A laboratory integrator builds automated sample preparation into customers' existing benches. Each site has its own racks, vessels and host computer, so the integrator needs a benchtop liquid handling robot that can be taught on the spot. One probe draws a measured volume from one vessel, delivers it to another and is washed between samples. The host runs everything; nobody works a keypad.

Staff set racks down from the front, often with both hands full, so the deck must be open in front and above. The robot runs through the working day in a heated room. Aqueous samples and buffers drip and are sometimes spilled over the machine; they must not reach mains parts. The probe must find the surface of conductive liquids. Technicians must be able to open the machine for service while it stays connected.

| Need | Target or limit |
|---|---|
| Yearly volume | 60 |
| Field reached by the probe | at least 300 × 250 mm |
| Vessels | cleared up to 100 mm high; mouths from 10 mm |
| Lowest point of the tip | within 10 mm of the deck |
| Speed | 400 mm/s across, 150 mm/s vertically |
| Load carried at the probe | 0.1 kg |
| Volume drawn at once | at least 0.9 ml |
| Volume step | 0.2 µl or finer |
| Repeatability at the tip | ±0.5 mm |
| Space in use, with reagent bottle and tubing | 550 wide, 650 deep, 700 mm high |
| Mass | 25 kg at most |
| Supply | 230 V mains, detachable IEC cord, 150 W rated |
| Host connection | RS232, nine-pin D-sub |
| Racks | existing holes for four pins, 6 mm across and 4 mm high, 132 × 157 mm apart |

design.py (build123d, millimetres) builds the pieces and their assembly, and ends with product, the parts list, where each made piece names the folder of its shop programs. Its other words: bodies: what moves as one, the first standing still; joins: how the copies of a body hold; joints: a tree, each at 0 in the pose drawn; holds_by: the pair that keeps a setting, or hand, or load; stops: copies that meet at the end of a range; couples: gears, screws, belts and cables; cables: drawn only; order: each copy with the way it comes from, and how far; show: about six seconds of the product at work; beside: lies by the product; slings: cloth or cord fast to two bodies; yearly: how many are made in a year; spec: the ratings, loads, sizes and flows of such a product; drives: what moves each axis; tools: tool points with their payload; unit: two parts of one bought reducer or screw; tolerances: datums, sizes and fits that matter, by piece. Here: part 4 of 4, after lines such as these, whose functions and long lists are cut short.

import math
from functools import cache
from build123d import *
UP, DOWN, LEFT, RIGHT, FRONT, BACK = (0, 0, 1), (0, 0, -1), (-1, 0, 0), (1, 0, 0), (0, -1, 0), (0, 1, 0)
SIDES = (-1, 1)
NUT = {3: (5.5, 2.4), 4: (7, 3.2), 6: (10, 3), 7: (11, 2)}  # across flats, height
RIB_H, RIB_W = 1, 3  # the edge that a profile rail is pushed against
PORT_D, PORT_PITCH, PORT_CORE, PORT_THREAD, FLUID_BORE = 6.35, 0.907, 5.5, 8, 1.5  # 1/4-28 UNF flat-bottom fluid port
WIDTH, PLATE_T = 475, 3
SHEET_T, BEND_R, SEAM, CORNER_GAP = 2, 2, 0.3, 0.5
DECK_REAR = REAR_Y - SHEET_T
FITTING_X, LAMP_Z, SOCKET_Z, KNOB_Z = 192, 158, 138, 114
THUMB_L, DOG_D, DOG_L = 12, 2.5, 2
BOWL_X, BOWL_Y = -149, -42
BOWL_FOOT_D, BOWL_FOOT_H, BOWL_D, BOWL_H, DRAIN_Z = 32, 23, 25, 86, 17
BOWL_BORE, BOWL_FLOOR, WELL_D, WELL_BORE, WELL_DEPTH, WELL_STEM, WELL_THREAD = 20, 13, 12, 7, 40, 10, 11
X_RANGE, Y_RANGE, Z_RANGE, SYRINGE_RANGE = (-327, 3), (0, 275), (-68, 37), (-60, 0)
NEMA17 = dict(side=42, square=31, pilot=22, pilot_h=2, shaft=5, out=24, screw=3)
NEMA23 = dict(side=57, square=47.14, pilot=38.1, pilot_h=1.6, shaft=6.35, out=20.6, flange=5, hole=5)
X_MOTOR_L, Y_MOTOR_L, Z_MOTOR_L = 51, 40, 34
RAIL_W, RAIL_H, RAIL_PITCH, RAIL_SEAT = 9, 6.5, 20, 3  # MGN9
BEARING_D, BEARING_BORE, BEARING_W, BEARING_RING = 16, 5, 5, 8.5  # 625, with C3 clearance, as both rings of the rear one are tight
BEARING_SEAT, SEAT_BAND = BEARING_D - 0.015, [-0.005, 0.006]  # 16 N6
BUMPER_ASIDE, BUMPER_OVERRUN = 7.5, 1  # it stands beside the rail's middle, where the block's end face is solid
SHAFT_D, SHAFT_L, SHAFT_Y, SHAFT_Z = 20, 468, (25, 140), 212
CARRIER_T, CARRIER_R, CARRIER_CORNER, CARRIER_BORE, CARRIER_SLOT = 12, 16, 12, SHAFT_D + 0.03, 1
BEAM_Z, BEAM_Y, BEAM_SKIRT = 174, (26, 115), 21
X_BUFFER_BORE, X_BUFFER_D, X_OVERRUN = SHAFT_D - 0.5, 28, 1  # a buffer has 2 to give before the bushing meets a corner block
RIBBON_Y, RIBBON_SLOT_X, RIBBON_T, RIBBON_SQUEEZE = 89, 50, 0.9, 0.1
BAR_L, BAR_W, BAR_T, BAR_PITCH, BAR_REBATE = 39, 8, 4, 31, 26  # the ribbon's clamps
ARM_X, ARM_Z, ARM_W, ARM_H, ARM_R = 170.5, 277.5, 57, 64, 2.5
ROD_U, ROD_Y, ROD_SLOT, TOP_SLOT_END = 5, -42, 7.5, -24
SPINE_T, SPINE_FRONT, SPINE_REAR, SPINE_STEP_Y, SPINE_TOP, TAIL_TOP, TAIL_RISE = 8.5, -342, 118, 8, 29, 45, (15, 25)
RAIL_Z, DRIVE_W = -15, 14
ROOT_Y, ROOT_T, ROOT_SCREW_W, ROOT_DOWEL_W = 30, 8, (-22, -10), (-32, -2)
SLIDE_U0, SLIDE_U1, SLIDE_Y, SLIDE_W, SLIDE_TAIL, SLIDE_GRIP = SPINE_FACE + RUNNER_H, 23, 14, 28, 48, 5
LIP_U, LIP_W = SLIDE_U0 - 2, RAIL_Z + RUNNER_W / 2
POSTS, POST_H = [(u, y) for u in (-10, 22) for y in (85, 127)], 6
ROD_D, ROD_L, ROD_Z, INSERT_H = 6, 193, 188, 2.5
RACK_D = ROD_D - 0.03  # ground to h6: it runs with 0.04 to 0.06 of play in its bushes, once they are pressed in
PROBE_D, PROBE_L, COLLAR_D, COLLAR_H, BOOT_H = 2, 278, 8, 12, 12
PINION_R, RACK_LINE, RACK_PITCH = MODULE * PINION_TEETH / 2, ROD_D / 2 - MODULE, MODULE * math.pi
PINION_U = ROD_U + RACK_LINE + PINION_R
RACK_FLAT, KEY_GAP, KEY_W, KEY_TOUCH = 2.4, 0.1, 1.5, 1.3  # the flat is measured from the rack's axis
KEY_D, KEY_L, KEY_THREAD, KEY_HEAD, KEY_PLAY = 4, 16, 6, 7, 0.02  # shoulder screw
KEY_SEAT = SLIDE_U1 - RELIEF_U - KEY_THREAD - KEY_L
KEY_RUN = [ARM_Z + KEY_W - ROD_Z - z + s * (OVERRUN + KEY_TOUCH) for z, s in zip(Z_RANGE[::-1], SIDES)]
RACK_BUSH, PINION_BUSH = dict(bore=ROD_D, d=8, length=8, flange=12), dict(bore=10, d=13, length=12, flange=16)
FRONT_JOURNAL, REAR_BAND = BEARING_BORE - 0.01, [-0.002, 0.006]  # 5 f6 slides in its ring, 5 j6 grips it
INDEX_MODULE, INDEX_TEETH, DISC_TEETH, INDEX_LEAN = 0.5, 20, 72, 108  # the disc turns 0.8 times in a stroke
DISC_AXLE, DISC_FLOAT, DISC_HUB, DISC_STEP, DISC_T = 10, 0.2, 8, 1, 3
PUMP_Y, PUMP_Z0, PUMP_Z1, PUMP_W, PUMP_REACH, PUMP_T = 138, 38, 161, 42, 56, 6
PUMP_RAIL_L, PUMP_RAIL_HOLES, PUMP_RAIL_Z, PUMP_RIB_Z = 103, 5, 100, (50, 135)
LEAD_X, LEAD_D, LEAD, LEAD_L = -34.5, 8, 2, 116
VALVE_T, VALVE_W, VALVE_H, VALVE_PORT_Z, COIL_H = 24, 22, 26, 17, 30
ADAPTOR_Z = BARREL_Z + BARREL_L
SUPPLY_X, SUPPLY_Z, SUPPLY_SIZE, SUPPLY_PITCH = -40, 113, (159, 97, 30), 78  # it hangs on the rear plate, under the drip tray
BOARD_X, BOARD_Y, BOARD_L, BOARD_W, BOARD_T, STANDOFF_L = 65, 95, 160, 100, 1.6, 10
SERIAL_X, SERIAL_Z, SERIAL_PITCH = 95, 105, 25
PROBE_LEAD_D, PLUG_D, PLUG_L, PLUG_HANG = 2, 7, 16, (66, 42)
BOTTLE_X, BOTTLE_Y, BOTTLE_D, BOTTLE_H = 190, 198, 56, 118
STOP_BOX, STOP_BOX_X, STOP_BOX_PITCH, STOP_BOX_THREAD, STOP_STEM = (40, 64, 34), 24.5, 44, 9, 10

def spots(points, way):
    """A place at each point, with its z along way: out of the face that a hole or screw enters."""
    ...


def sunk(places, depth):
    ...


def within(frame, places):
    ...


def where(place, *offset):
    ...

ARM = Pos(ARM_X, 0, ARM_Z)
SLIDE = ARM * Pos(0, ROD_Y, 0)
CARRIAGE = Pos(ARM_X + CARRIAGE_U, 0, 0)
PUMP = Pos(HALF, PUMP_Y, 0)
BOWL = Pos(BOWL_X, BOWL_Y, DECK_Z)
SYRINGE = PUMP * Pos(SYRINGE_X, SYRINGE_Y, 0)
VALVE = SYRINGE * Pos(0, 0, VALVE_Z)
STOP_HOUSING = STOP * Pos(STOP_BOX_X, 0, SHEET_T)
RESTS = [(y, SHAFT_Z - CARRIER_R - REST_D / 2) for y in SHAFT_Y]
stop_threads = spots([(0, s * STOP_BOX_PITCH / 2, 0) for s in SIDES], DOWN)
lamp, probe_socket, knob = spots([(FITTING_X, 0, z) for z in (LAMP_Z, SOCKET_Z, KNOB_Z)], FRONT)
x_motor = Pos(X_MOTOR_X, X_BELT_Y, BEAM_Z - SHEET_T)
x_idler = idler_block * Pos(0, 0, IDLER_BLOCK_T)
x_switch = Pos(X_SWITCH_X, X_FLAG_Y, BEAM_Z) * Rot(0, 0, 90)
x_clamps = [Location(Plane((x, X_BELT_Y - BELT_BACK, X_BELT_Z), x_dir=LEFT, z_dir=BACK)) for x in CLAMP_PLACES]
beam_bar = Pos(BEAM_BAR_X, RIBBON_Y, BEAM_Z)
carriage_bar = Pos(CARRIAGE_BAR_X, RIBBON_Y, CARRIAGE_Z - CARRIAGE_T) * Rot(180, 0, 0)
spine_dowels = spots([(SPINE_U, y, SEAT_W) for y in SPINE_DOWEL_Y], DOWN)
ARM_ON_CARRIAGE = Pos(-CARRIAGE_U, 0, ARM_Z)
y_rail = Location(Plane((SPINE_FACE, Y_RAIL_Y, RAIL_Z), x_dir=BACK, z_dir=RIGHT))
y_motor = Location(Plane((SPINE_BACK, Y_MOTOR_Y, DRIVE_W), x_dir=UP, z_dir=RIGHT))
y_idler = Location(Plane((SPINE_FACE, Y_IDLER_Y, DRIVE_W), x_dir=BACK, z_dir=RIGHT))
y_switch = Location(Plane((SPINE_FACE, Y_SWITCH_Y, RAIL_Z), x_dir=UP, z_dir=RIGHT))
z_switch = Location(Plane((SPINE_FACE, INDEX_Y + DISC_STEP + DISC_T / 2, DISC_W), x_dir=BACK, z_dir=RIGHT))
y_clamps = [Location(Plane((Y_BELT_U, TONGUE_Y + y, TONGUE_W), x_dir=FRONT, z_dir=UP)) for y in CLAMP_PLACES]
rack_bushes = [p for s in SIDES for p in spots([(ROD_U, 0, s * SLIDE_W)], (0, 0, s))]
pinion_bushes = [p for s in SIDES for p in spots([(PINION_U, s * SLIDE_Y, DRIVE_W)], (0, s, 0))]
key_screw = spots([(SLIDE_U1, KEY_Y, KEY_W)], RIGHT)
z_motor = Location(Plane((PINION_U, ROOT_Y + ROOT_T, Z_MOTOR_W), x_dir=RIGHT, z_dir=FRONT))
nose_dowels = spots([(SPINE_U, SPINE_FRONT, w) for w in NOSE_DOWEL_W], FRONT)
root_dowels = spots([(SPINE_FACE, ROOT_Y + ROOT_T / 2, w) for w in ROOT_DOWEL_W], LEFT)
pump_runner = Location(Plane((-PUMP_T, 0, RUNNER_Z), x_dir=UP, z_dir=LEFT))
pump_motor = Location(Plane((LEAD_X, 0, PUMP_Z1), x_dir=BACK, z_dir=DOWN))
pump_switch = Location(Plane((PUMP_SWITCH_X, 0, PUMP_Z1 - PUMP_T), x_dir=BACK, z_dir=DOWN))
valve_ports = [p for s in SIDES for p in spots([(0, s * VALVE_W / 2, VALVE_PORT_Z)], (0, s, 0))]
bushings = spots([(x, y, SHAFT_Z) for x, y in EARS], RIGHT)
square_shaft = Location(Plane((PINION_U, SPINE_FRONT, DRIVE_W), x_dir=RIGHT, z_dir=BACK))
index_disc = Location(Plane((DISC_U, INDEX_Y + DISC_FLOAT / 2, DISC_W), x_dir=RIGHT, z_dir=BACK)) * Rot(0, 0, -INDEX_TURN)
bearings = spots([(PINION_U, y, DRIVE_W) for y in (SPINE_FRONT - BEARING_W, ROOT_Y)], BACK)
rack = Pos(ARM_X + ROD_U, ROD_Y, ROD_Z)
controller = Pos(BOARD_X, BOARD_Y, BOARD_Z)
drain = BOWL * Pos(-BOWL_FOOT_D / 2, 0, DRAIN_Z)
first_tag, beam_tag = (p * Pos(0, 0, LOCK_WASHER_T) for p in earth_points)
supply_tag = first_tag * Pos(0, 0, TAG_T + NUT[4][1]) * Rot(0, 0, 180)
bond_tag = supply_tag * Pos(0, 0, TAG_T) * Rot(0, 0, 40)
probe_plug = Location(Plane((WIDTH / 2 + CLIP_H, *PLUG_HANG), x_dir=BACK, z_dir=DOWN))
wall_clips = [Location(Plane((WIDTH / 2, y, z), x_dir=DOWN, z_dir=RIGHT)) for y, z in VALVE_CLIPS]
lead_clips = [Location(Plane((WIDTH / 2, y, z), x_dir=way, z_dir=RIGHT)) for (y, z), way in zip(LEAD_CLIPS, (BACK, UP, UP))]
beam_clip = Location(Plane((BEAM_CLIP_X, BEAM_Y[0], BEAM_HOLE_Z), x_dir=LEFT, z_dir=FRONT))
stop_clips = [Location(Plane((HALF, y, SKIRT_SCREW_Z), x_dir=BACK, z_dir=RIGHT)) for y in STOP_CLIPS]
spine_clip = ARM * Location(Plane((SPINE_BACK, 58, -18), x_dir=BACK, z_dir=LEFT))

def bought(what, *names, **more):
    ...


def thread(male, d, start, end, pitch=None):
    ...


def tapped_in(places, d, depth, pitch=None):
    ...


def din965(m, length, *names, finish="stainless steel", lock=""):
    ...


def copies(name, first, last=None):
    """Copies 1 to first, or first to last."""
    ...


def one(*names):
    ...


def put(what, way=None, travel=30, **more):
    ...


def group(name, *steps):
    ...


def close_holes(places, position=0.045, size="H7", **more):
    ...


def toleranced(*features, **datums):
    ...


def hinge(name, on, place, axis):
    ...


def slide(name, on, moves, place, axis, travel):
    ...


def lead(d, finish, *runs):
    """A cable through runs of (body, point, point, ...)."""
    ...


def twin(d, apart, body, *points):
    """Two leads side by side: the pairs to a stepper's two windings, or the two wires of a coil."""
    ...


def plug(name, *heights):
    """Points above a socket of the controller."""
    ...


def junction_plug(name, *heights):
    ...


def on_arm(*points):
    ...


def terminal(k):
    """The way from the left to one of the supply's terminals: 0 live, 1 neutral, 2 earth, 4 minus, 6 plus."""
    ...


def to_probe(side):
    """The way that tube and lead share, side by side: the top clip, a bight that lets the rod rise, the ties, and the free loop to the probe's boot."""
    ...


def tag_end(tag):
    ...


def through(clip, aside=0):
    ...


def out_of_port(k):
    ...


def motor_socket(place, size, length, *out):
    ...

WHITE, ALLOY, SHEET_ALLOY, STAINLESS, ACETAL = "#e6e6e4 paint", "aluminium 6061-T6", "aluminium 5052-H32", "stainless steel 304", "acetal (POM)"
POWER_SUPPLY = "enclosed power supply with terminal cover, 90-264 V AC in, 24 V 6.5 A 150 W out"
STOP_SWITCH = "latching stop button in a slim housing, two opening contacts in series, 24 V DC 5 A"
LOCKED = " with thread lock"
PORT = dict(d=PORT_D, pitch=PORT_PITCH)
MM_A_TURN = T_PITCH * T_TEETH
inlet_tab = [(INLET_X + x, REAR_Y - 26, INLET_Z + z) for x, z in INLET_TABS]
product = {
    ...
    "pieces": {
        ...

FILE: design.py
        **bought("three-port solenoid valve 24 V 3 W, FKM seal, 1/4-28 ports", "Valve", finish="#cdbf9f plastic", grams=70,
                 threads=tapped_in(spots([(0, 0, 0)], DOWN) + valve_ports, PORT_D, PORT_THREAD, PORT_PITCH)),
        **bought("1/4-28 nut for flanged 1.6 mm tube", "Tube fitting", material="PP", finish="white plastic", threads=[thread(True, start=(0, 0, 2.6), end=(0, 0, 12), **PORT)]),
        **bought("FKM sealing washer for a 1/4-28 port", "Sealing washer", material="rubber FKM", finish="black rubber"),
        **bought("ORING 7.5x1.5", "Well seal", material="rubber FKM", finish="black rubber"),
        **bought("coaxial level-sensing sample probe, 2 x 278, with strain-relief boot and 1.4 m of lead", "Probe", material="stainless steel 316", finish="stainless steel", grams=8),
        **bought("angled two-pole plug on the probe's lead", "Probe plug", finish="black plastic", grams=3),
        **bought("HDPE reagent bottle 250 ml with bored cap", "Bottle", material="HDPE", finish="white plastic", grams=30),
        **bought(POWER_SUPPLY, "Power supply", finish="aluminium", grams=480, threads=tapped_in(spots([(s * SUPPLY_PITCH / 2, 0, 0) for s in SIDES], DOWN), 3, 4)),
        **bought(POWER_SUPPLY, "Terminal cover", material="PC V0", finish="clear"),
        **bought("IEC C14 mains inlet with T3.15 A fuse and two-pole switch, 250 V", "Mains inlet", finish="black plastic", grams=35),
        **bought("insulating rubber boot for the mains inlet, with three wire holes", "Inlet boot", material="rubber EPDM", finish="black rubber"),
        **bought(STOP_SWITCH, "Stop housing", finish="#e3b912 plastic", grams=60, threads=tapped_in(stop_threads, 3, STOP_BOX_THREAD)),
        **bought(STOP_SWITCH, "Stop button", finish="#b5211c plastic", grams=15),
        **bought("D-sub socket, 9 pins, with M3 bushes", "Serial socket", finish="zinc steel", grams=8,
                 threads=tapped_in(spots([(s * SERIAL_PITCH / 2, 0, 0) for s in SIDES], BACK), 3, 3)),
        **bought("green LED indicator 2 V 10 mA in chrome bezel", "Lamp bezel", finish="chrome", grams=3, threads=[thread(True, 6, (0, 0, 0), (0, 0, -14), 0.5)]),
        **bought("green LED indicator 2 V 10 mA in chrome bezel", "Power lamp", finish="#3c5a46 plastic", grams=0.3),
        **bought("two-pole panel socket for the probe's lead", "Probe socket", finish="black plastic", grams=3, threads=[thread(True, 6, (0, 0, 0), (0, 0, -14), 0.5)]),
        **bought("panel potentiometer 10k, 16 mm", "Potentiometer", finish="zinc steel", grams=6, threads=[thread(True, 7, (0, 0, -SHEET_T), (0, 0, 2.5), 0.75)]),
        **bought("panel potentiometer 10k, 16 mm", "Potentiometer spindle", finish="steel", grams=1),
        **bought("panel nut M7x0.75", "Potentiometer nut", material="brass C360", finish="zinc steel", threads=[thread(False, 7, (0, 0, 0), (0, 0, 2), 0.75)]),
        **bought("push-on knob, 15 across, for a knurled spindle", "Sensitivity knob", material="ABS", finish="black plastic"),
        **bought("split rubber grommet for a 12 hole", "Grommet", material="rubber EPDM", finish="black rubber"),
        **bought("split push-in rubber cable bush for a 12 hole, 8 long", "Spine bush", material="rubber EPDM", finish="black rubber"),
        **bought("crimped ring terminal M4", "Earth tag", material="copper", finish="zinc steel"),
        **bought("DIN 6798 A serrated washer M4", "Earth washer", material="spring steel", finish="zinc steel"),
        **bought("self-adhesive cable clip, 6 inside", "Cable clip", material="PA6", finish="white plastic"),
        **bought("cable tie 2.5 x 100", "Cable tie", material="PA6", finish="white plastic"),
        **bought("knurled thumb screw M4x12 with dog point, stainless", "Thumb screw", material="stainless steel 303", finish="stainless steel",
                 threads=[thread(True, 4, (0, 0, 0), (0, 0, DOG_L - THUMB_L))]),
        **bought("rubber blanking plug for an 8 hole", "Blanking plug", material="rubber EPDM", finish="black rubber"),
        **bought("D-sub jack post, M3 stud, 4-40 UNC socket", "Jack post", material="brass C360", finish="zinc steel", threads=[thread(True, 3, (0, 0, 0), (0, 0, -5))]),
        **bought("panel nut M6x0.5", "Fitting nut", material="brass C360", finish="zinc steel", threads=[thread(False, 6, (0, 0, 0), (0, 0, NUT[6][1]), 0.5)]),
        **{name: {"bought": f"shoulder screw 4 x {length}, M3, ground stainless", "material": "stainless steel 420", "finish": "stainless steel",
                  "threads": [thread(True, 3, (0, 0, -length), (0, 0, -length - KEY_THREAD))]} for name, length in (("Key screw", KEY_L), ("Disc screw", DISC_AXLE))},
        **bought("hexagon spacer M3, 6 long, male and female", "Board post", material="brass C360", finish="brass",
                 threads=[thread(True, 3, (0, 0, 0), (0, 0, -4)), thread(False, 3, (0, 0, POST_H), (0, 0, 1))]),

        # Screws of one head and thread differ by 4 in length or more, so that they are told apart at the bench
        **din965(4, 10, "Deck screw", "Hood screw", "Beam screw", "Pump screw", "Corner block screw", "Panel screw", "Carrier screw"),
        **din965(3, 8, "Bellows rod screw", lock=LOCKED), **din965(3, 8, "Casing screw", finish="blackened steel", lock=LOCKED),
        **bought("ISO4762 M3x8", "Switch screw", "Rail screw"), **bought("ISO4762 M3x8" + LOCKED, "Slide screw", "Lead nut screw", "Drive plate screw"),
        **bought("ISO4762 M3x12", "Nose screw", "Motor screw"), **bought("ISO4762 M3x25 A2", "Valve screw", material=STAINLESS),
        **bought("ISO4762 M4x12" + LOCKED, "Idler block screw", "Anchor screw", "Spine bolt", "X motor screw"),
        **bought("ISO7380 M3x5", "Supply screw", "End frame screw", "Junction screw", "Controller screw"),
        **bought("ISO7380 M3x10", "Inlet screw", "Left frame screw", "Right frame screw", "Ribbon clamp screw", "Support block screw", "Tray screw", "Stop housing screw"),
        **bought("ISO7380 M3x10" + LOCKED, "Clamp screw", "Pump motor screw", "Retainer screw"),
        **bought("ISO7380 M4x8", "Panel foot screw", "Rear plate screw", "Stop bracket screw"), **bought("ISO7380 M4x16", "Earth screw"),
        **bought("ISO7380 M4x16" + LOCKED, "Idler screw", "Root screw"), **bought("ISO7380 M4x20" + LOCKED, "Wide idler screw"),
        **bought("ISO4026 M3x4" + LOCKED, "Set screw"), **bought("ISO4026 M5x6" + LOCKED, "Shaft screw"), **bought("ISO4026 M2x2.5 with nylon tip", "Guide screw"),
        **bought("ISO7089 M4", "Washer"), **bought("STUD M4x12", "Bowl stud", material=STAINLESS), **bought("ISO2338 4x8", "Carrier pin"),
        **bought("ISO4032 M4", "Locating pin nut", "Earth nut"), **bought("ISO4035 M6", "Foot lock nut"), **bought("ISO10511 M3", "Inlet nut"),
        **bought("CLINCH M3", "Small clinch nut", "Casing clinch nut", "Tray clinch nut"), **bought("STANDOFF M4x4", "Hood standoff"),
        **bought("CLINCH M4", "Deck clinch nut", "Panel clinch nut", "Hood clinch nut", "Beam clinch nut", "Stop clinch nut"), **bought("CLINCH M6", "Foot clinch nut"),
        **bought("STANDOFF M3x10", "Standoff"), **bought("STUD M4x12", "Earth stud"), **bought("DIN466 M3", "Knurled ring"),
        **bought("ISO2338 2.5x12", "Dowel"), **bought("ISO2338 2.5x20", "X flag", "Y flag"), **bought("ISO2338 2.5x35", "Pump flag"),
    },
    "bodies": {
        "frame": one("Deck"),
        "arm": [*one("Carriage", "Belt anchor", "X flag", "Disc screw", "Junction board", "Spine", "Y rail", "Bumper pin", "Bumper", "Buffer pad", "Nose block", "Root plate",
                     "Y motor", "Z motor", "Y belt", "Z belt", "Arm casing", "Arm cap", "Left bellows", "Right bellows"),
                *copies("Ball bushing", 3), *copies("Circlip", 6), *copies("Anchor screw", 2), *copies("Wide belt clamp", 2), *copies("Clamp screw", 4), *copies("Board post", 4),
                *copies("Junction screw", 4), *copies("Spine bolt", 2), *copies("Dowel", 6), *copies("Rail screw", 6), *copies("Nose screw", 2),
                *copies("Root screw", 2), *copies("Motor screw", 8), *copies("Casing screw", 5), *copies("Bearing outer ring", 2),
                *copies("Home switch", 2, 3), *copies("Switch screw", 3, 6), *copies("Spine bush", 2), *copies("Bellows frame", 3, 4),
                *copies("Left frame screw", 2), *copies("Right frame screw", 2), *copies("Casing clinch nut", 2), *copies("Ribbon clamp screw", 3, 4),
                *copies("Retainer screw", 2), "Bearing retainer-1", "Idler inner race-1", "Idler screw-1", "Ribbon clamp-2", "Cable clip-3", "Blanking plug-1"],
        "slide": [*one("Y slide", "Y rail block", "Y flag", "Key screw"), *copies("Slide screw", 4), *copies("Rack bush", 2), *copies("Pinion bush", 2),
                  *copies("Belt clamp", 2), *copies("Clamp screw", 5, 8)],
        "rack": one("Z rack", "Rack insert"),
        "piston": [*one("Drive plate", "Pump rail block", "Lead nut", "Syringe piston", "Knurled ring", "Pump flag"),
                   *copies("Lead nut screw", 2), *copies("Drive plate screw", 4)],
        "X rotor": one("X motor rotor", "X pulley", "Set screw"), "X idler": one("Wide idler"),
        "Y rotor": [*one("Y motor rotor", "Y pulley"), "Set screw-2"], "Y idler": one("Idler"),
        "Z rotor": [*one("Z motor rotor", "Z motor pulley"), "Set screw-3"],
        "square shaft": [*one("Square shaft", "Z shaft pulley", "Index pinion"), *copies("Spacer ring", 2), *copies("Bearing inner ring", 2), *copies("Set screw", 4, 5)],
        "index disc": one("Index disc"), "pinion": one("Pinion"), "lead screw": one("Lead screw"), "knob": one("Potentiometer spindle", "Sensitivity knob"),
    },
    "joins": [
        *[[c, "Deck-1", "weld"] for c in copies("Stiffener", 2)],  # spot welds through the brims
        *[[c, "Deck-1", "weld"] for c in one("Left corner weld", "Right corner weld")], *[["Panel seal-1", c, "glue"] for c in one("Deck", "Front panel")],
        *[[c, plate, "press"] for c, plate in zip(copies("Carrier pin", 4), 2 * one("Left end plate") + 2 * one("Right end plate"))],
        *[[c, f"Stiffener-{1 + k // 2}", "press"] for k, c in enumerate(copies("Foot clinch nut", 4))],
        *[[c, "Deck-1", "press"] for c in copies("Deck clinch nut", 9) + copies("Stop clinch nut", 2) + copies("Standoff", 6) + one("Bowl stud")],
        *[[c, "Front panel-1", "press"] for c in copies("Panel clinch nut", 3)],
        *[[c, "Hood-1", "press"] for c in copies("Hood clinch nut", 4) + copies("Hood standoff", 3)],
        *[[c, "Hood-1", "weld"] for c in one("Left hood weld", "Right hood weld")], ["Hood gasket-1", "Hood-1", "glue"],
        *[[c, "Drip tray-1", "press"] for c in copies("Tray clinch nut", 2)], *[["Tray seal-1", c, "glue"] for c in one("Drip tray", "Rear plate")],
        *[[c, "Cross beam-1", "press"] for c in copies("Beam clinch nut", 10) + copies("Small clinch nut", 4) + one("Earth stud")],
        *[[c, "Arm casing-1", "press"] for c in copies("Casing clinch nut", 2)],
        *[[c, seat, "press"] for c, seat in zip(copies("Dowel", 6), 2 * one("Carriage") + 2 * one("Nose block") + 2 * one("Spine"))],
        *[[c, "Y slide-1", "press"] for c in copies("Rack bush", 2) + copies("Pinion bush", 2) + one("Y flag")],
        *[[c, "Spine-1", "press"] for c in copies("Spine bush", 2)],
        *[[c, "X shaft-1", "press"] for c in copies("X buffer", 2)],
        *[[c, seat, "press"] for c, seat in zip(copies("Bumper pin", 2) + copies("Bumper", 2), one("Spine", "Pump frame") + copies("Bumper pin", 2))],
        *[[c, f"Ball bushing-{1 + k // 2}", "snap"] for k, c in enumerate(copies("Circlip", 6))],
        ["Bearing outer ring-1", "Nose block-1", "press"], ["Bearing outer ring-2", "Root plate-1", "press"],
        ["Bearing inner ring-2", "Square shaft-1", "press"],  # a light fit; the front ring slides on its journal
        ["X flag-1", "Belt anchor-1", "press"], ["Pump flag-1", "Drive plate-1", "press"], ["Rack insert-1", "Z rack-1", "press"],
        ["Drain tube-1", "Hose barb-1", "press"], ["Sensitivity knob-1", "Potentiometer spindle-1", "press"],
        ["Buffer pad-1", "Nose block-1", "glue"], ["Buffer pad-2", "Pump frame-1", "glue"], *[[c, "Right end plate-1", "snap"] for c in copies("Grommet", 2)],
        ["Inlet boot-1", "Mains inlet-1", "press"], *[[c, "Deck-1", "glue"] for c in copies("Cable clip", 8, 9)],
        ["Blanking plug-1", "Arm casing-1", "snap"], ["Cable clip-3", "Spine-1", "glue"], ["Cable clip-4", "Cross beam-1", "glue"],
        *[[c, "Right end plate-1", "glue"] for c in copies("Cable clip", 2) + copies("Cable clip", 5, 7)],
        ["Left bellows-1", "Bellows frame-1", "glue"], ["Right bellows-1", "Bellows frame-2", "glue"],
        ["Left bellows-1", "Bellows frame-3", "glue"], ["Right bellows-1", "Bellows frame-4", "glue"],
        ["Probe guide-1", "Support block-1", "rests"], *[[c, "Support rod-1", "tie"] for c in copies("Cable tie", 4)],
    ],
    "joints": [
        slide("X", "frame", "arm", CARRIAGE * x_clamps[0], RIGHT, X_RANGE),
        slide("Y", "arm", "slide", SLIDE * y_clamps[0], FRONT, Y_RANGE),
        slide("Z", "slide", "rack", SLIDE * Pos(ROD_U, 0, 0), UP, Z_RANGE),
        slide("syringe", "frame", "piston", PUMP * pump_runner, UP, SYRINGE_RANGE),
        hinge("X rotor", "frame", x_motor, UP), hinge("X idler", "frame", x_idler, UP),
        hinge("Y rotor", "arm", ARM * y_motor, RIGHT), hinge("Y idler", "arm", ARM * y_idler, RIGHT),
        hinge("Z rotor", "arm", ARM * z_motor, BACK), hinge("square shaft", "arm", ARM * square_shaft, BACK),
        hinge("pinion", "slide", SLIDE * Pos(PINION_U, 0, DRIVE_W), BACK), hinge("lead screw", "frame", PUMP * pump_motor, UP),
        hinge("index disc", "arm", ARM * index_disc, BACK),
        {**hinge("knob", "frame", knob, FRONT), "range": [-135, 135], "holds_by": one("Potentiometer", "Potentiometer spindle")},
    ],
    "stops": [{"joint": "X", "at": end + s * X_OVERRUN, "between": [bushing, buffer]}
              for end, s, bushing, buffer in zip(X_RANGE, SIDES, copies("Ball bushing", 2), copies("X buffer", 2))]
             + [{"joint": "Y", "at": Y_RANGE[0] - BUMPER_OVERRUN, "between": ["Y rail block-1", "Bumper-1"]},
                {"joint": "syringe", "at": SYRINGE_RANGE[0] - BUMPER_OVERRUN, "between": ["Pump rail block-1", "Bumper-2"]}],
    "couples": [
        {"follows": "X rotor", "drive": "X", "ratio": 360 / MM_A_TURN, "between": one("X pulley", "Wide belt clamp"), "belt": "X belt-1"},
        {"follows": "X idler", "drive": "X rotor", "between": one("Wide idler", "X pulley"), "belt": "X belt-1"},
        {"follows": "Y rotor", "drive": "Y", "ratio": -360 / MM_A_TURN, "between": one("Y pulley", "Belt clamp"), "belt": "Y belt-1"},
        {"follows": "Y idler", "drive": "Y rotor", "between": one("Idler", "Y pulley"), "belt": "Y belt-1"},
        {"follows": "pinion", "drive": "Z", "ratio": math.degrees(1 / PINION_R), "between": one("Pinion", "Z rack")},
        {"follows": "square shaft", "drive": "pinion", "ratio": 1, "between": one("Square shaft", "Pinion")},
        {"follows": "Z rotor", "drive": "square shaft", "between": one("Z motor pulley", "Z shaft pulley"), "belt": "Z belt-1"},
        {"follows": "index disc", "drive": "square shaft", "ratio": -INDEX_TEETH / DISC_TEETH, "between": one("Index disc", "Index pinion")},
        {"follows": "lead screw", "drive": "syringe", "ratio": -360 / LEAD, "between": one("Lead screw", "Lead nut"), "unit": True},
    ],
    "drives": [
        {"joint": "X", "by": one("X motor", "X motor rotor"), "rated": 40, "peak": 65, "speed": 400},
        {"joint": "Y", "by": one("Y motor", "Y motor rotor"), "rated": 25, "peak": 45, "speed": 400},
        {"joint": "Z", "by": one("Z motor", "Z motor rotor"), "rated": 15, "peak": 30, "speed": 150},
        {"joint": "syringe", "by": one("Pump motor", "Lead screw"), "rated": 60, "peak": 120, "speed": 30},
    ],
    "tools": [{"on": "Z rack-1", "at": where(rack, 0, 0, ROD_L + INSERT_H - PROBE_L), "payload_kg": 0.1}],  # the tip of the probe, once it is fitted
    "slings": [["Left bellows-1", "arm", "frame"], ["Right bellows-1", "arm", "frame"]],
    "beside": ["Bottle-1"],
    # Mains: 90-264 V, T3.15 A fuse and two-pole switch in the inlet (it cuts every drive) -> supply.
    #   Earth -> screw in the rear plate, under a nut of its own -> supply and cross beam. End plates, deck, panel and hood are earthed by their screws and clinch nuts.
    # 24 V, 6.5 A from the supply -> controller (4 A fuse) -> valve switch 0.13 A and, through the stop button, four drivers. Their currents set the peak forces:
    #   X 0.9 A, Y 1.1 A, Z 0.4 A, pump 0.5 A (root mean square). The belts' teeth in mesh are rated 90 N on X and 54 N on Y.
    # 5 V, 0.5 A from the controller's converter: microcontroller, RS232, level detector, lamp, four home switches.
    # X motor, pump motor, valve, X and pump switches, lamp, probe socket, knob, stop button and serial socket each have a lead to a keyed socket on the controller.
    #   Each kind of lead has a plug of its own. JST VH: 24 V 2 ways, stop button 3 (fitted once its lead is through the grommet). JST XH: valve 2 ways, switches 3, motors 4. JST PH: lamp 2, probe 3, knob 4, serial 5.
    # Y and Z motors and their switches plug into the junction board, which the 20-way ribbon feeds, two cores to each motor lead.
    # There are no brakes, encoders or fans. Each axis homes on its switch, short of its stop: Z first, on the index disc's hole.
    # The rear plate is the service door. Its bond (330 long), 24 V leads (290) and serial lead (350) have loops, so that it lies flat on the bench while connected.
    # The probe's lead runs from the panel's socket round the right end plate, 107 below the arm and outside its sweep, and through three clips to the support rod.
    "cables": [
        lead(2.4, "brown plastic", ("frame", inlet_tab[0], (-177, 122, 102), (-177, 117, 102), (-173, 111, 109), (-163, 115, 124), (-150, 129, 136), (-138, 140, 141), *terminal(0))),
        lead(2.4, "blue plastic", ("frame", inlet_tab[1], (-163, 122, 102), (-163, 117, 102), (-158, 112, 108), (-148, 119, 119), (-140, 132, 127), (-134, 140, 131.5), *terminal(1))),
        lead(2.4, "green plastic", ("frame", inlet_tab[2], (-170, 122, 76), (-170, 117, 76), (-164, 112, 72), (-150, 118, 68), (-138, 144, 68), (-133, 158, 78), tag_end(first_tag))),
        lead(2.4, "green plastic", ("frame", tag_end(supply_tag), (-135, 157, 134), (-145, 154, 139), (-152, 149, 131), (-146, 145, 123), (-134, 143, 122.5), *terminal(2))),
        lead(2.4, "green plastic", ("frame", tag_end(bond_tag), (-149, 154, 122), (-152, 143, 116), (-151, 126, 90), (-148, 100, 62), (-148, 62, 38), (-168, 52, 36),
                                    (-183, 86, 50), (-189, 110, 110), (-188, 117, 148), (-179, 118, 160), tag_end(beam_tag))),

        *[lead(2.4, colour, ("frame", *terminal(k)[::-1], (-133, 135, z), (-130, 120, z - 8), (-116 - dy, 88, 56 + 2 * dy), (-92 - dy, 54 + 2 * dy, 36 + dy), (-56, 56 + 2 * dy, 38), (-32, 98 + 2 * dy, 62),
                             where(controller, -78, 23 + dy, 30), where(controller, -72, 26 + dy, 18), where(controller, -72, 26 + dy, BOARD_T)))
          for k, z, dy, colour in ((4, 102, 2, "black plastic"), (6, 83, -2, "red plastic"))],
        *twin(2.6, (0, 3, 0), "frame", *motor_socket(x_motor * Rot(0, 0, 180), NEMA23, X_MOTOR_L), (-80, 85, 120), (2, 108, 76), (18, 127, 60), *plug("x_motor", 12, BOARD_T)),
        *twin(2.2, (0, 2.4, 0), "frame", *motor_socket(PUMP * pump_motor * Rot(0, 0, 90), NEMA17, Y_MOTOR_L, 0), (169, 138, 192), (163, 138, 172), (112, 137, 95),
              *plug("pump_motor", 25, BOARD_T)),
        lead(2, "grey plastic", ("frame", where(x_switch, 0, 3, 2), (184, 47, 176), (179, 36, 176), (177, 25, 175), (173, 22, 166), *through(beam_clip),
                                 (146, 22, 156), (144, 29, 138), (144, 95, 100), *plug("x_home", 25, BOARD_T))),
        lead(2, "grey plastic", ("frame", where(PUMP * pump_switch, 0, -3, 3), (168, 136, 146), (146, 115, 95), *plug("pump_home", 25, BOARD_T))),
        *twin(1.3, (2.5, 2, 0), "frame", where(VALVE, 0, 0, VALVE_H + COIL_H), (250, 152, 277), (248, 143, 281), (243, 133, 272), *through(wall_clips[0]),
              (242, 120, 215), *through(wall_clips[1]), (246, 106, 148), (244, 106, 138), (238, 106, 135), (230, 106, 135), (205, 106, 120), (170, 112, 80), (132, 130, 76),
              *plug("valve", 20, BOARD_T)),
        lead(2, "grey plastic", ("frame", where(lamp, 0, 0, -14), (FITTING_X, 21, 153), (182, 45, 135), (148, 86, 85), *plug("lamp", 25, BOARD_T))),
        lead(2, "grey plastic", ("frame", where(probe_socket, 0, 0, -14), where(probe_socket, 0, 0, -20), (178, 42, 118), (148, 74, 82), *plug("probe", 25, BOARD_T))),
        lead(2, "grey plastic", ("frame", where(knob, 0, 0, -11), where(knob, 0, 0, -18), (176, 38, 102), (148, 60, 80), *plug("knob", 25, BOARD_T))),
        lead(4, "grey plastic", ("frame", where(STOP_HOUSING, -12, STOP_BOX[1] / 2, 9), where(STOP_HOUSING, -12, STOP_BOX[1] / 2 + 14, 9), (241, -228, 15),
                                 *through(stop_clips[0]), *through(stop_clips[1]), (240, -35, 15), (243, -8, 17), (250, 18, 25), (252.5, 29, 38), (248.5, 30, 46.5),
                                 (241.5, 30, 50), (239.5, 30, 50), (231, 30, 50), (215, 31, 53), (165, 36, 62), (125, 47, 74), *plug("stop", 25, BOARD_T))),
        lead(3, "grey plastic", ("frame", (SERIAL_X, DECK_REAR - 10, SERIAL_Z), (SERIAL_X - 2, 140, 104), (80, 85, 95), (10, 50, 90), (-50, 35, 86), (-72, 52, 84), (-52, 72, 82),
                                 (-20, 68, 78), *plug("serial", 25, BOARD_T))),
        lead(RIBBON_T, "grey plastic",
             ("frame", *plug("ribbon"), (56, 98, 130), (RIBBON_SLOT_X + 2, RIBBON_Y, BEAM_Z - 6), (RIBBON_SLOT_X - 2, RIBBON_Y, BEAM_Z + 2),
              *[where(beam_bar, x, 0, RIBBON_T / 2) for x in (BAR_W, BAR_W / 2, -BAR_W / 2, -BAR_W)], (-4, RIBBON_Y, 183), (-13, RIBBON_Y, 203), (-4, RIBBON_Y, 222), (18, RIBBON_Y, 230)),
             ("arm", *[where(CARRIAGE * carriage_bar, x, 0, RIBBON_T / 2) for x in (-60, -BAR_W, BAR_W / 2, BAR_W + 3)], *on_arm((37, 91, -39), (32, 97, -16), (20, 104, -10)),
              *junction_plug("ribbon", 16, BOARD_T))),
        *twin(2.2, (0, 2.4, 0), "arm", *motor_socket(ARM * y_motor, NEMA17, Y_MOTOR_L, 0, 4), *on_arm((-56, 108, -24), (-38, 126, -16), (-16, 126, -5)),
              *junction_plug("y_motor", 16, BOARD_T)),
        *twin(2.2, (2.4, 0, 0), "arm", *motor_socket(ARM * z_motor * Rot(0, 0, -90), NEMA17, Z_MOTOR_L, 0, 4), *on_arm((12, 80, 24), (6, 92, 8)),
              *junction_plug("z_motor", 16, BOARD_T)),
        lead(2, "grey plastic", ("arm", where(ARM * y_switch), where(ARM * y_switch, 0, 0, -9), *on_arm((-35, 22, -17)), *through(spine_clip, 1.1),
                                 *on_arm((-31, 90, -27), (-31, 120, -28), (-20, 140, -10)),
                                 *junction_plug("y_home", 15, BOARD_T))),
        lead(2, "grey plastic", ("arm", where(ARM * z_switch), where(ARM * z_switch, 0, 0, -9), *on_arm((-36, 39, 29), (-35, 37, 0), (-32, 42, -15)), *through(spine_clip, -1.1),
                                 *on_arm((-35, 90, -28), (-38, 122, -30), (-26, 148, -8), (2, 146, -2)),
                                 *junction_plug("z_home", 15, BOARD_T))),
        lead(PROBE_LEAD_D, "black plastic", ("frame", where(probe_plug), where(probe_plug, 0, 0, -8), (241.7, 48, 88), (241.7, 37, 120), (241.7, 40, 133), *through(lead_clips[0]), (241.7, 77, 156),
                                             *through(lead_clips[1]), (241.7, 98, 274), *to_probe(-1))),
        # FEP tubes: bottle to valve, and 1.2 m from the valve along the support rod to the probe
        lead(1.6, "clear", ("frame", *[(BOTTLE_X, BOTTLE_Y, z) for z in (4, BOTTLE_H, BOTTLE_H + 20)], (225, 198, 205), (247, 188, 227),
                            *out_of_port(1)[::-1])),
        lead(1.6, "clear", ("frame", *out_of_port(0), (249, 116, 243), (245, 117, 275), *to_probe(1))),
    ],
    "order": [
        group("deck",
              put("Deck-1"),
              put(copies("Deck clinch nut", 3), RIGHT), put(copies("Deck clinch nut", 4, 6) + copies("Stop clinch nut", 2), LEFT), put(copies("Deck clinch nut", 7, 9), FRONT),
              put(copies("Standoff", 6) + one("Bowl stud"), DOWN), put("Left corner weld-1", LEFT), put("Right corner weld-1", RIGHT),
              group("left stiffener", put("Stiffener-1"), put(copies("Foot clinch nut", 2), UP)), put("@left stiffener", DOWN),
              group("right stiffener", put("Stiffener-2"), put(copies("Foot clinch nut", 3, 4), UP)), put("@right stiffener", DOWN),
              *[step for k in range(1, 5) for step in (group(f"foot {k}", put(f"Foot-{k}"), put(f"Foot lock nut-{k}", UP)), put(f"@foot {k}", DOWN))],
              put(copies("Locating pin", 4), UP), put(copies("Locating pin nut", 4), DOWN),
              put("Controller board-1", UP), put(copies("Controller screw", 6), UP), put(copies("Cable clip", 8, 9), RIGHT)),
        put("@deck"),
        group("left end",
              put("Left end plate-1"), put(copies("Carrier pin", 2), LEFT), put("Corner block-1", RIGHT), put(copies("Corner block screw", 2), LEFT),
              put("Bellows frame-1", RIGHT), put(copies("End frame screw", 2), RIGHT)),
        put("@left end", LEFT), put(copies("Deck screw", 3), LEFT),
        group("beam",
              put("Cross beam-1"), put(copies("Beam clinch nut", 2), RIGHT, 10), put(copies("Beam clinch nut", 3, 4), LEFT, 10), put(copies("Beam clinch nut", 5, 6), DOWN),
              put(copies("Beam clinch nut", 7, 10), UP), put(copies("Small clinch nut", 4), DOWN), put("Earth stud-1", FRONT),
              put("Cable clip-4", FRONT),
              put(one("X motor", "X motor rotor"), DOWN, 50), put(copies("X motor screw", 4), DOWN, 70),
              put("X pulley-1", UP), put("Set screw-1", RIGHT, 10),
              put("Idler block-1", UP), put(copies("Washer", 2), UP), put(copies("Idler block screw", 2), UP),
              put(one("Wide idler", "Wide idler inner race"), UP), put("Wide idler screw-1", UP), put("Home switch-1", UP), put(copies("Switch screw", 2), UP),
              put("Ribbon clamp-1", UP, 3), put(copies("Ribbon clamp screw", 2), UP)),
        put("@beam", RIGHT), put(copies("Beam screw", 2), LEFT),
        group("panel",
              put("Front panel-1"), put(copies("Panel clinch nut", 3), UP, 10),
              put(one("Lamp bezel", "Power lamp"), FRONT), put("Probe socket-1", FRONT), put(copies("Fitting nut", 2), BACK),
              put(one("Potentiometer", "Potentiometer spindle"), BACK), put("Potentiometer nut-1", FRONT), put("Sensitivity knob-1", FRONT)),
        put("@panel", path=[[0, -25, 0], [0, 0, 15], [0, -40, 0]]), put(copies("Panel foot screw", 3), DOWN), put("Panel screw-1", FRONT),
        group("right end",
              put("Right end plate-1"), put(copies("Carrier pin", 3, 4), RIGHT), put("Corner block-3", LEFT), put(copies("Corner block screw", 5, 6), RIGHT),
              put("Bellows frame-2", LEFT), put(copies("End frame screw", 3, 4), LEFT), put(copies("Grommet", 2), RIGHT), put(copies("Cable clip", 2) + copies("Cable clip", 5, 7), RIGHT),
              group("pump",
                    put("Pump frame-1"), put("Bumper pin-2", LEFT), put("Buffer pad-2", DOWN), put(one("Pump rail", "Pump rail block"), LEFT, 60),
                    put(copies("Rail screw", 7, 8), LEFT), put("Rail screw-9", LEFT, aside={"Pump rail block-1": [0, 0, -30]}),
                    put("Bumper-2", LEFT), put(one("Pump motor", "Lead screw"), UP, 130), put(copies("Pump motor screw", 4), DOWN),
                    group("drive plate", put("Drive plate-1"), put("Pump flag-1", UP)), put("@drive plate", DOWN, 120), put(copies("Drive plate screw", 4), LEFT, 50),
                    put("Home switch-4", LEFT), put(copies("Switch screw", 7, 8), DOWN, 120),
                    put("Lead nut-1", DOWN, 80), put(copies("Lead nut screw", 2), DOWN)),
              put("@pump", LEFT), put(copies("Pump screw", 3), RIGHT)),
        put("@right end", RIGHT, 80), put(copies("Deck screw", 4, 6) + copies("Beam screw", 3, 4), RIGHT), put("Panel screw-2", FRONT),
        put("Panel seal-1", in_place="poured"),
        group("stop", put("Stop bracket-1"), put(one("Stop housing", "Stop button"), UP), put(copies("Stop housing screw", 2), DOWN)),
        put("@stop", RIGHT), put(copies("Stop bracket screw", 2), RIGHT),
        group("arm",
              put("Spine-1"), put(copies("Dowel", 5, 6) + ["Bumper pin-1"], RIGHT),
              put(one("Y rail", "Y rail block"), RIGHT), put(copies("Rail screw", 6), RIGHT, aside={"Y rail block-1": [0, -17, 0]}), put("Bumper-1", RIGHT),
              put(copies("Home switch", 2, 3), RIGHT), put(copies("Switch screw", 3, 6), RIGHT), put(copies("Spine bush", 2) + ["Cable clip-3"], LEFT),
              put(one("Y motor", "Y motor rotor"), LEFT), put(copies("Motor screw", 4), RIGHT), put("Y pulley-1", RIGHT), put("Set screw-2", UP),
              put(one("Idler", "Idler inner race"), RIGHT), put("Idler screw-1", RIGHT),
              group("Z drive",
                    put("Root plate-1"), put(["Bearing outer ring-2", "Bearing inner ring-2"], FRONT), put("Bearing retainer-1", FRONT), put(copies("Retainer screw", 2), FRONT),
                    put(one("Z motor", "Z motor rotor"), BACK), put("Z motor pulley-1", FRONT), put("Set screw-3", RIGHT),
                    group("square shaft", put("Square shaft-1"), put("Z shaft pulley-1", BACK, 40), put("Set screw-4", RIGHT), put("Spacer ring-2", BACK)),
                    put("@square shaft", FRONT), put("Z belt-1", in_place="threaded"),  # a closed belt, which goes on with the shaft
                    put(copies("Motor screw", 5, 8), FRONT), put("Spacer ring-1", path=[[0, 16, 0], [0, 0, 50]]), put("Index disc-1", BACK), put("Disc screw-1", BACK),
                    group("slide", put("Y slide-1"), put("Rack bush-1", DOWN), put("Rack bush-2", UP), put("Pinion bush-2", BACK, 50),
                          put("Pinion-1", FRONT), put("Pinion bush-1", FRONT), put("Y flag-1", BACK), put(copies("Belt clamp", 2), UP)),
                    put("@slide", FRONT, 380)),
              put("@Z drive", RIGHT, 60), put(copies("Root screw", 2), LEFT), put(copies("Slide screw", 4), RIGHT, 40),
              put("Y belt-1", in_place="threaded"), put(copies("Clamp screw", 5, 8), UP),
              group("nose", put("Nose block-1"), put(copies("Dowel", 3, 4), BACK), put(["Bearing outer ring-1", "Bearing inner ring-1"], BACK), put("Buffer pad-1", BACK)),
              put("@nose", FRONT, 40), put(copies("Nose screw", 2), FRONT),
              group("casing", put("Arm casing-1"), put(copies("Casing clinch nut", 2), LEFT, 10)), put("@casing", FRONT, 380), put(copies("Casing screw", 3), DOWN),
              # the rack turns the pinion as it is fed in; the index pinion goes on after it, with the disc's hole set to the switch
              group("rack", put("Z rack-1"), put("Rack insert-1", UP)), put("@rack", UP, 130), put("Key screw-1", RIGHT, 40), put("Blanking plug-1", RIGHT),
              put("Index pinion-1", path=[[0, 14, 0], [0, 0, 50]]), put("Set screw-5", RIGHT),
              put("Arm cap-1", FRONT), put("Casing screw-4", DOWN), put("Casing screw-5", UP),
              put("Bellows frame-3", LEFT), put(copies("Left frame screw", 2), LEFT), put("Bellows frame-4", RIGHT), put(copies("Right frame screw", 2), RIGHT),
              group("carriage",
                    put("Carriage-1"), put(["Ball bushing-1", "Ball bushing-3"], LEFT, 50), put(["Circlip-1", "Circlip-5"], LEFT, 9), put(["Circlip-2", "Circlip-6"], RIGHT, 9),
                    put("Ball bushing-2", RIGHT, 50), put("Circlip-3", LEFT, 9), put("Circlip-4", RIGHT, 9), put(copies("Dowel", 2), UP),
                    group("anchor", put("Belt anchor-1"), put("X flag-1", RIGHT), put(copies("Wide belt clamp", 2), BACK), put(copies("Clamp screw", 4), BACK)),
                    put("@anchor", DOWN, 60), put(copies("Anchor screw", 2), UP), put("Ribbon clamp-2", DOWN, 60), put(copies("Ribbon clamp screw", 3, 4), DOWN, 60),
                    put(copies("Board post", 4), UP), put("Junction board-1", UP), put(copies("Junction screw", 4), UP)),
              put("@carriage", DOWN), put(copies("Spine bolt", 2), DOWN, 60),
              put(copies("X shaft", 2), RIGHT, 480), put("X buffer-1", LEFT, 40), put("X buffer-2", RIGHT, 40),
              put("Shaft carrier-1", LEFT), put("Shaft carrier-2", RIGHT)),
        # the arm is lowered on to the carriers' pins; each end of the shafts is locked with the carriage run up to it
        put("@arm", UP, 170), put(copies("Carrier screw", 4), LEFT), put(copies("Carrier screw", 5, 8), RIGHT), put(copies("Shaft screw", 4), UP),
        put("X belt-1", in_place="threaded"),  # its ends are clamped on the bench; its loop is hung over pulley and idler
        put("Corner block-2", RIGHT), put(copies("Corner block screw", 3, 4), LEFT), put("Corner block-4", LEFT), put(copies("Corner block screw", 7, 8), RIGHT),
        put(one("Left bellows", "Right bellows"), UP, 110),  # they come bonded to their frames, and are changed with them
        put(copies("Bellows rod", 2), RIGHT, 480), put(copies("Bellows rod screw", 2), LEFT),
        group("hood",
              put("Hood-1"), put(copies("Hood clinch nut", 2), RIGHT), put(copies("Hood clinch nut", 3, 4), LEFT), put(copies("Hood standoff", 3), FRONT),
              put("Left hood weld-1", LEFT), put("Right hood weld-1", RIGHT), put("Hood gasket-1", BACK)),
        put("@hood", UP, 80), put(copies("Hood screw", 2), LEFT), put(copies("Hood screw", 3, 4), RIGHT),
        group("rear",
              put("Rear plate-1"), put("Mains inlet-1", BACK), put(copies("Inlet screw", 2), BACK), put(copies("Inlet nut", 2), FRONT), put("Inlet boot-1", FRONT),
              put("Serial socket-1", FRONT), put(copies("Jack post", 2), BACK),
              put("Earth screw-1", BACK), put("Earth washer-1", FRONT), put("Earth tag-1", FRONT), put("Earth nut-1", FRONT),
              put("Earth tag-2", FRONT), put("Earth tag-3", FRONT), put("Earth nut-2", FRONT), put(one("Power supply", "Terminal cover"), FRONT), put(copies("Supply screw", 2), BACK),
              group("tray", put("Drip tray-1"), put(copies("Tray clinch nut", 2), FRONT, 10)), put("@tray", FRONT), put(copies("Tray screw", 2), BACK),
              put("Tray seal-1", in_place="poured"), put(copies("Support block", 2), BACK), put(copies("Support block screw", 4), FRONT)),
        # the rear plate lies behind the open housing while its bond is nutted to the beam and its leads are plugged in
        put("Earth washer-2", BACK), put("Earth tag-4", BACK), put("Earth nut-3", BACK),
        put("@rear", BACK, 120), put(copies("Rear plate screw", 8), BACK),
        group("bowl", put("Wash bowl-1"), put("Hose barb-1", LEFT), put("Drain tube-1", LEFT)), put("@bowl", UP),
        group("well", put("Wash well-1"), put("Well seal-1", DOWN)), put("@well", UP, 90),
        group("syringe",
              put("Valve-1"), put("Sealing washer-2", DOWN), put("Syringe adaptor-1", DOWN), put("Sealing washer-1", DOWN),
              put(one("Syringe barrel", "Syringe piston"), DOWN), put("Tube fitting-1", FRONT), put("Tube fitting-2", BACK)),
        put("@syringe", UP, 40), put(copies("Valve screw", 2), RIGHT), put("Knurled ring-1", DOWN, 15),
        group("probe", put("Probe-1"), put("Probe guide-1", DOWN, 290), put("Guide screw-1", BACK)), put("@probe", UP, 290),
        put("Support rod-1", UP, 290), put("Thumb screw-1", BACK), put(copies("Cable tie", 4), in_place="tied"), put("Bottle-1", UP), put("Probe plug-1", RIGHT),
    ],
    "show": [
        {"move": {"Z": 35}, "seconds": 0.4},
        {"move": {"X": -240, "Y": 215}, "seconds": 1.1},
        {"move": {"Z": -60}, "seconds": 0.7},
        {"move": {"syringe": -35}, "seconds": 1.2},
        {"move": {"Z": 35}, "seconds": 0.7},
        {"move": {"X": BOWL_X - ARM_X - ROD_U, "Y": 0}, "seconds": 0.8},
        {"move": {"Z": -30}, "seconds": 0.5},
        {"move": {"syringe": 0}, "seconds": 1.2},
        {"move": {"Z": 35}, "seconds": 0.5},
        {"move": {"X": 0}, "seconds": 1.1},
        {"move": {"Z": 0}, "seconds": 0.4},
    ],
    "tolerances": {  # both dowel holes of a pair are reamed in one set-up or one jig
        "Carriage": toleranced(*close_holes(within(ARM_ON_CARRIAGE, sunk(spine_dowels, -2))), *close_holes(bushings, 0.05)),
        "Shaft carrier": toleranced(*close_holes([Pos(0, SHAFT_Y[0], SHAFT_Z)], 0.05), {"at": [0, SHAFT_Y[1], SHAFT_Z - CARRIER_BORE / 2], "place": 0.03},
                                    datums=[[CARRIER_T / 2, sum(SHAFT_Y) / 2, SHAFT_Z], [0, sum(SHAFT_Y) / 2, SHAFT_Z - CARRIER_R]]),
        **{name: toleranced(*close_holes([Pos(s * PLATE_T / 2, y, z) for y, z in RESTS], 0.1)) for name, s in zip(("Left end plate", "Right end plate"), SIDES)},
        "Spine": toleranced(*close_holes(sunk(spine_dowels + nose_dowels, 2), 0.05), *close_holes(sunk(root_dowels, -2)),
                            {"at": where(y_rail, 0, RAIL_W / 2, RIB_H / 2), "place": 0.03}),
        "Nose block": toleranced(*close_holes(sunk(nose_dowels, -2)), *close_holes(sunk(bearings[:1], -BEARING_W / 2), size=SEAT_BAND)),
        "Root plate": toleranced(*close_holes(sunk(root_dowels, 2)), *close_holes(sunk(bearings[1:], -BEARING_W / 2), size=SEAT_BAND)),
        "Square shaft": toleranced({"at": [-FRONT_JOURNAL / 2, 0, -BEARING_W / 2], "size": "h6", "ra": 0.8},
                                   {"at": [-BEARING_BORE / 2, 0, ROOT_Y + BEARING_W / 2 - SPINE_FRONT], "size": REAR_BAND, "ra": 0.8}),
        "Z rack": toleranced({"at": [-RACK_D / 2, 0, ROD_L / 2], "size": "h6", "ra": 0.4}, {"at": [0, RACK_FLAT, sum(KEY_RUN) / 2], "place": 0.02},
                             datums=[[-RACK_D / 2, 0, ROD_L / 2]]),
        "Y slide": toleranced(*close_holes(sunk(rack_bushes[:1], 4), 0.04, d=RACK_BUSH["d"]), *close_holes(sunk(pinion_bushes[:1], 4), 0.04, d=PINION_BUSH["d"]),
                              *close_holes(sunk(key_screw, KEY_SEAT + 3), 0.05, d=KEY_D), datums=[[SLIDE_U0, 0, RAIL_Z], [LIP_U + 1, 0, LIP_W]]),
        "Pump frame": toleranced({"at": [LEAD_X, PUMP_W / 2 - 4, PUMP_Z1], "place": 0.05}, datums=[[-PUMP_T, 0, PUMP_RAIL_Z + RAIL_PITCH / 2]]),
    },
    "spec": {
        "grams": 19700,
        "volts": 230, "watts": 150,
        "flows": [{"of": "water", "bar": 2, "in": where(SYRINGE, 0, 0, ADAPTOR_Z - 2), "out": where(VALVE * valve_ports[0], 0, 0, 6), "bore": 1},
                  {"of": "water", "bar": 0.01, "in": where(BOWL, (BOWL_BORE + WELL_D) / 4, 0, BOWL_H - 2), "out": where(drain, -5, 0, 0), "bore": 2.5}],
    },
}
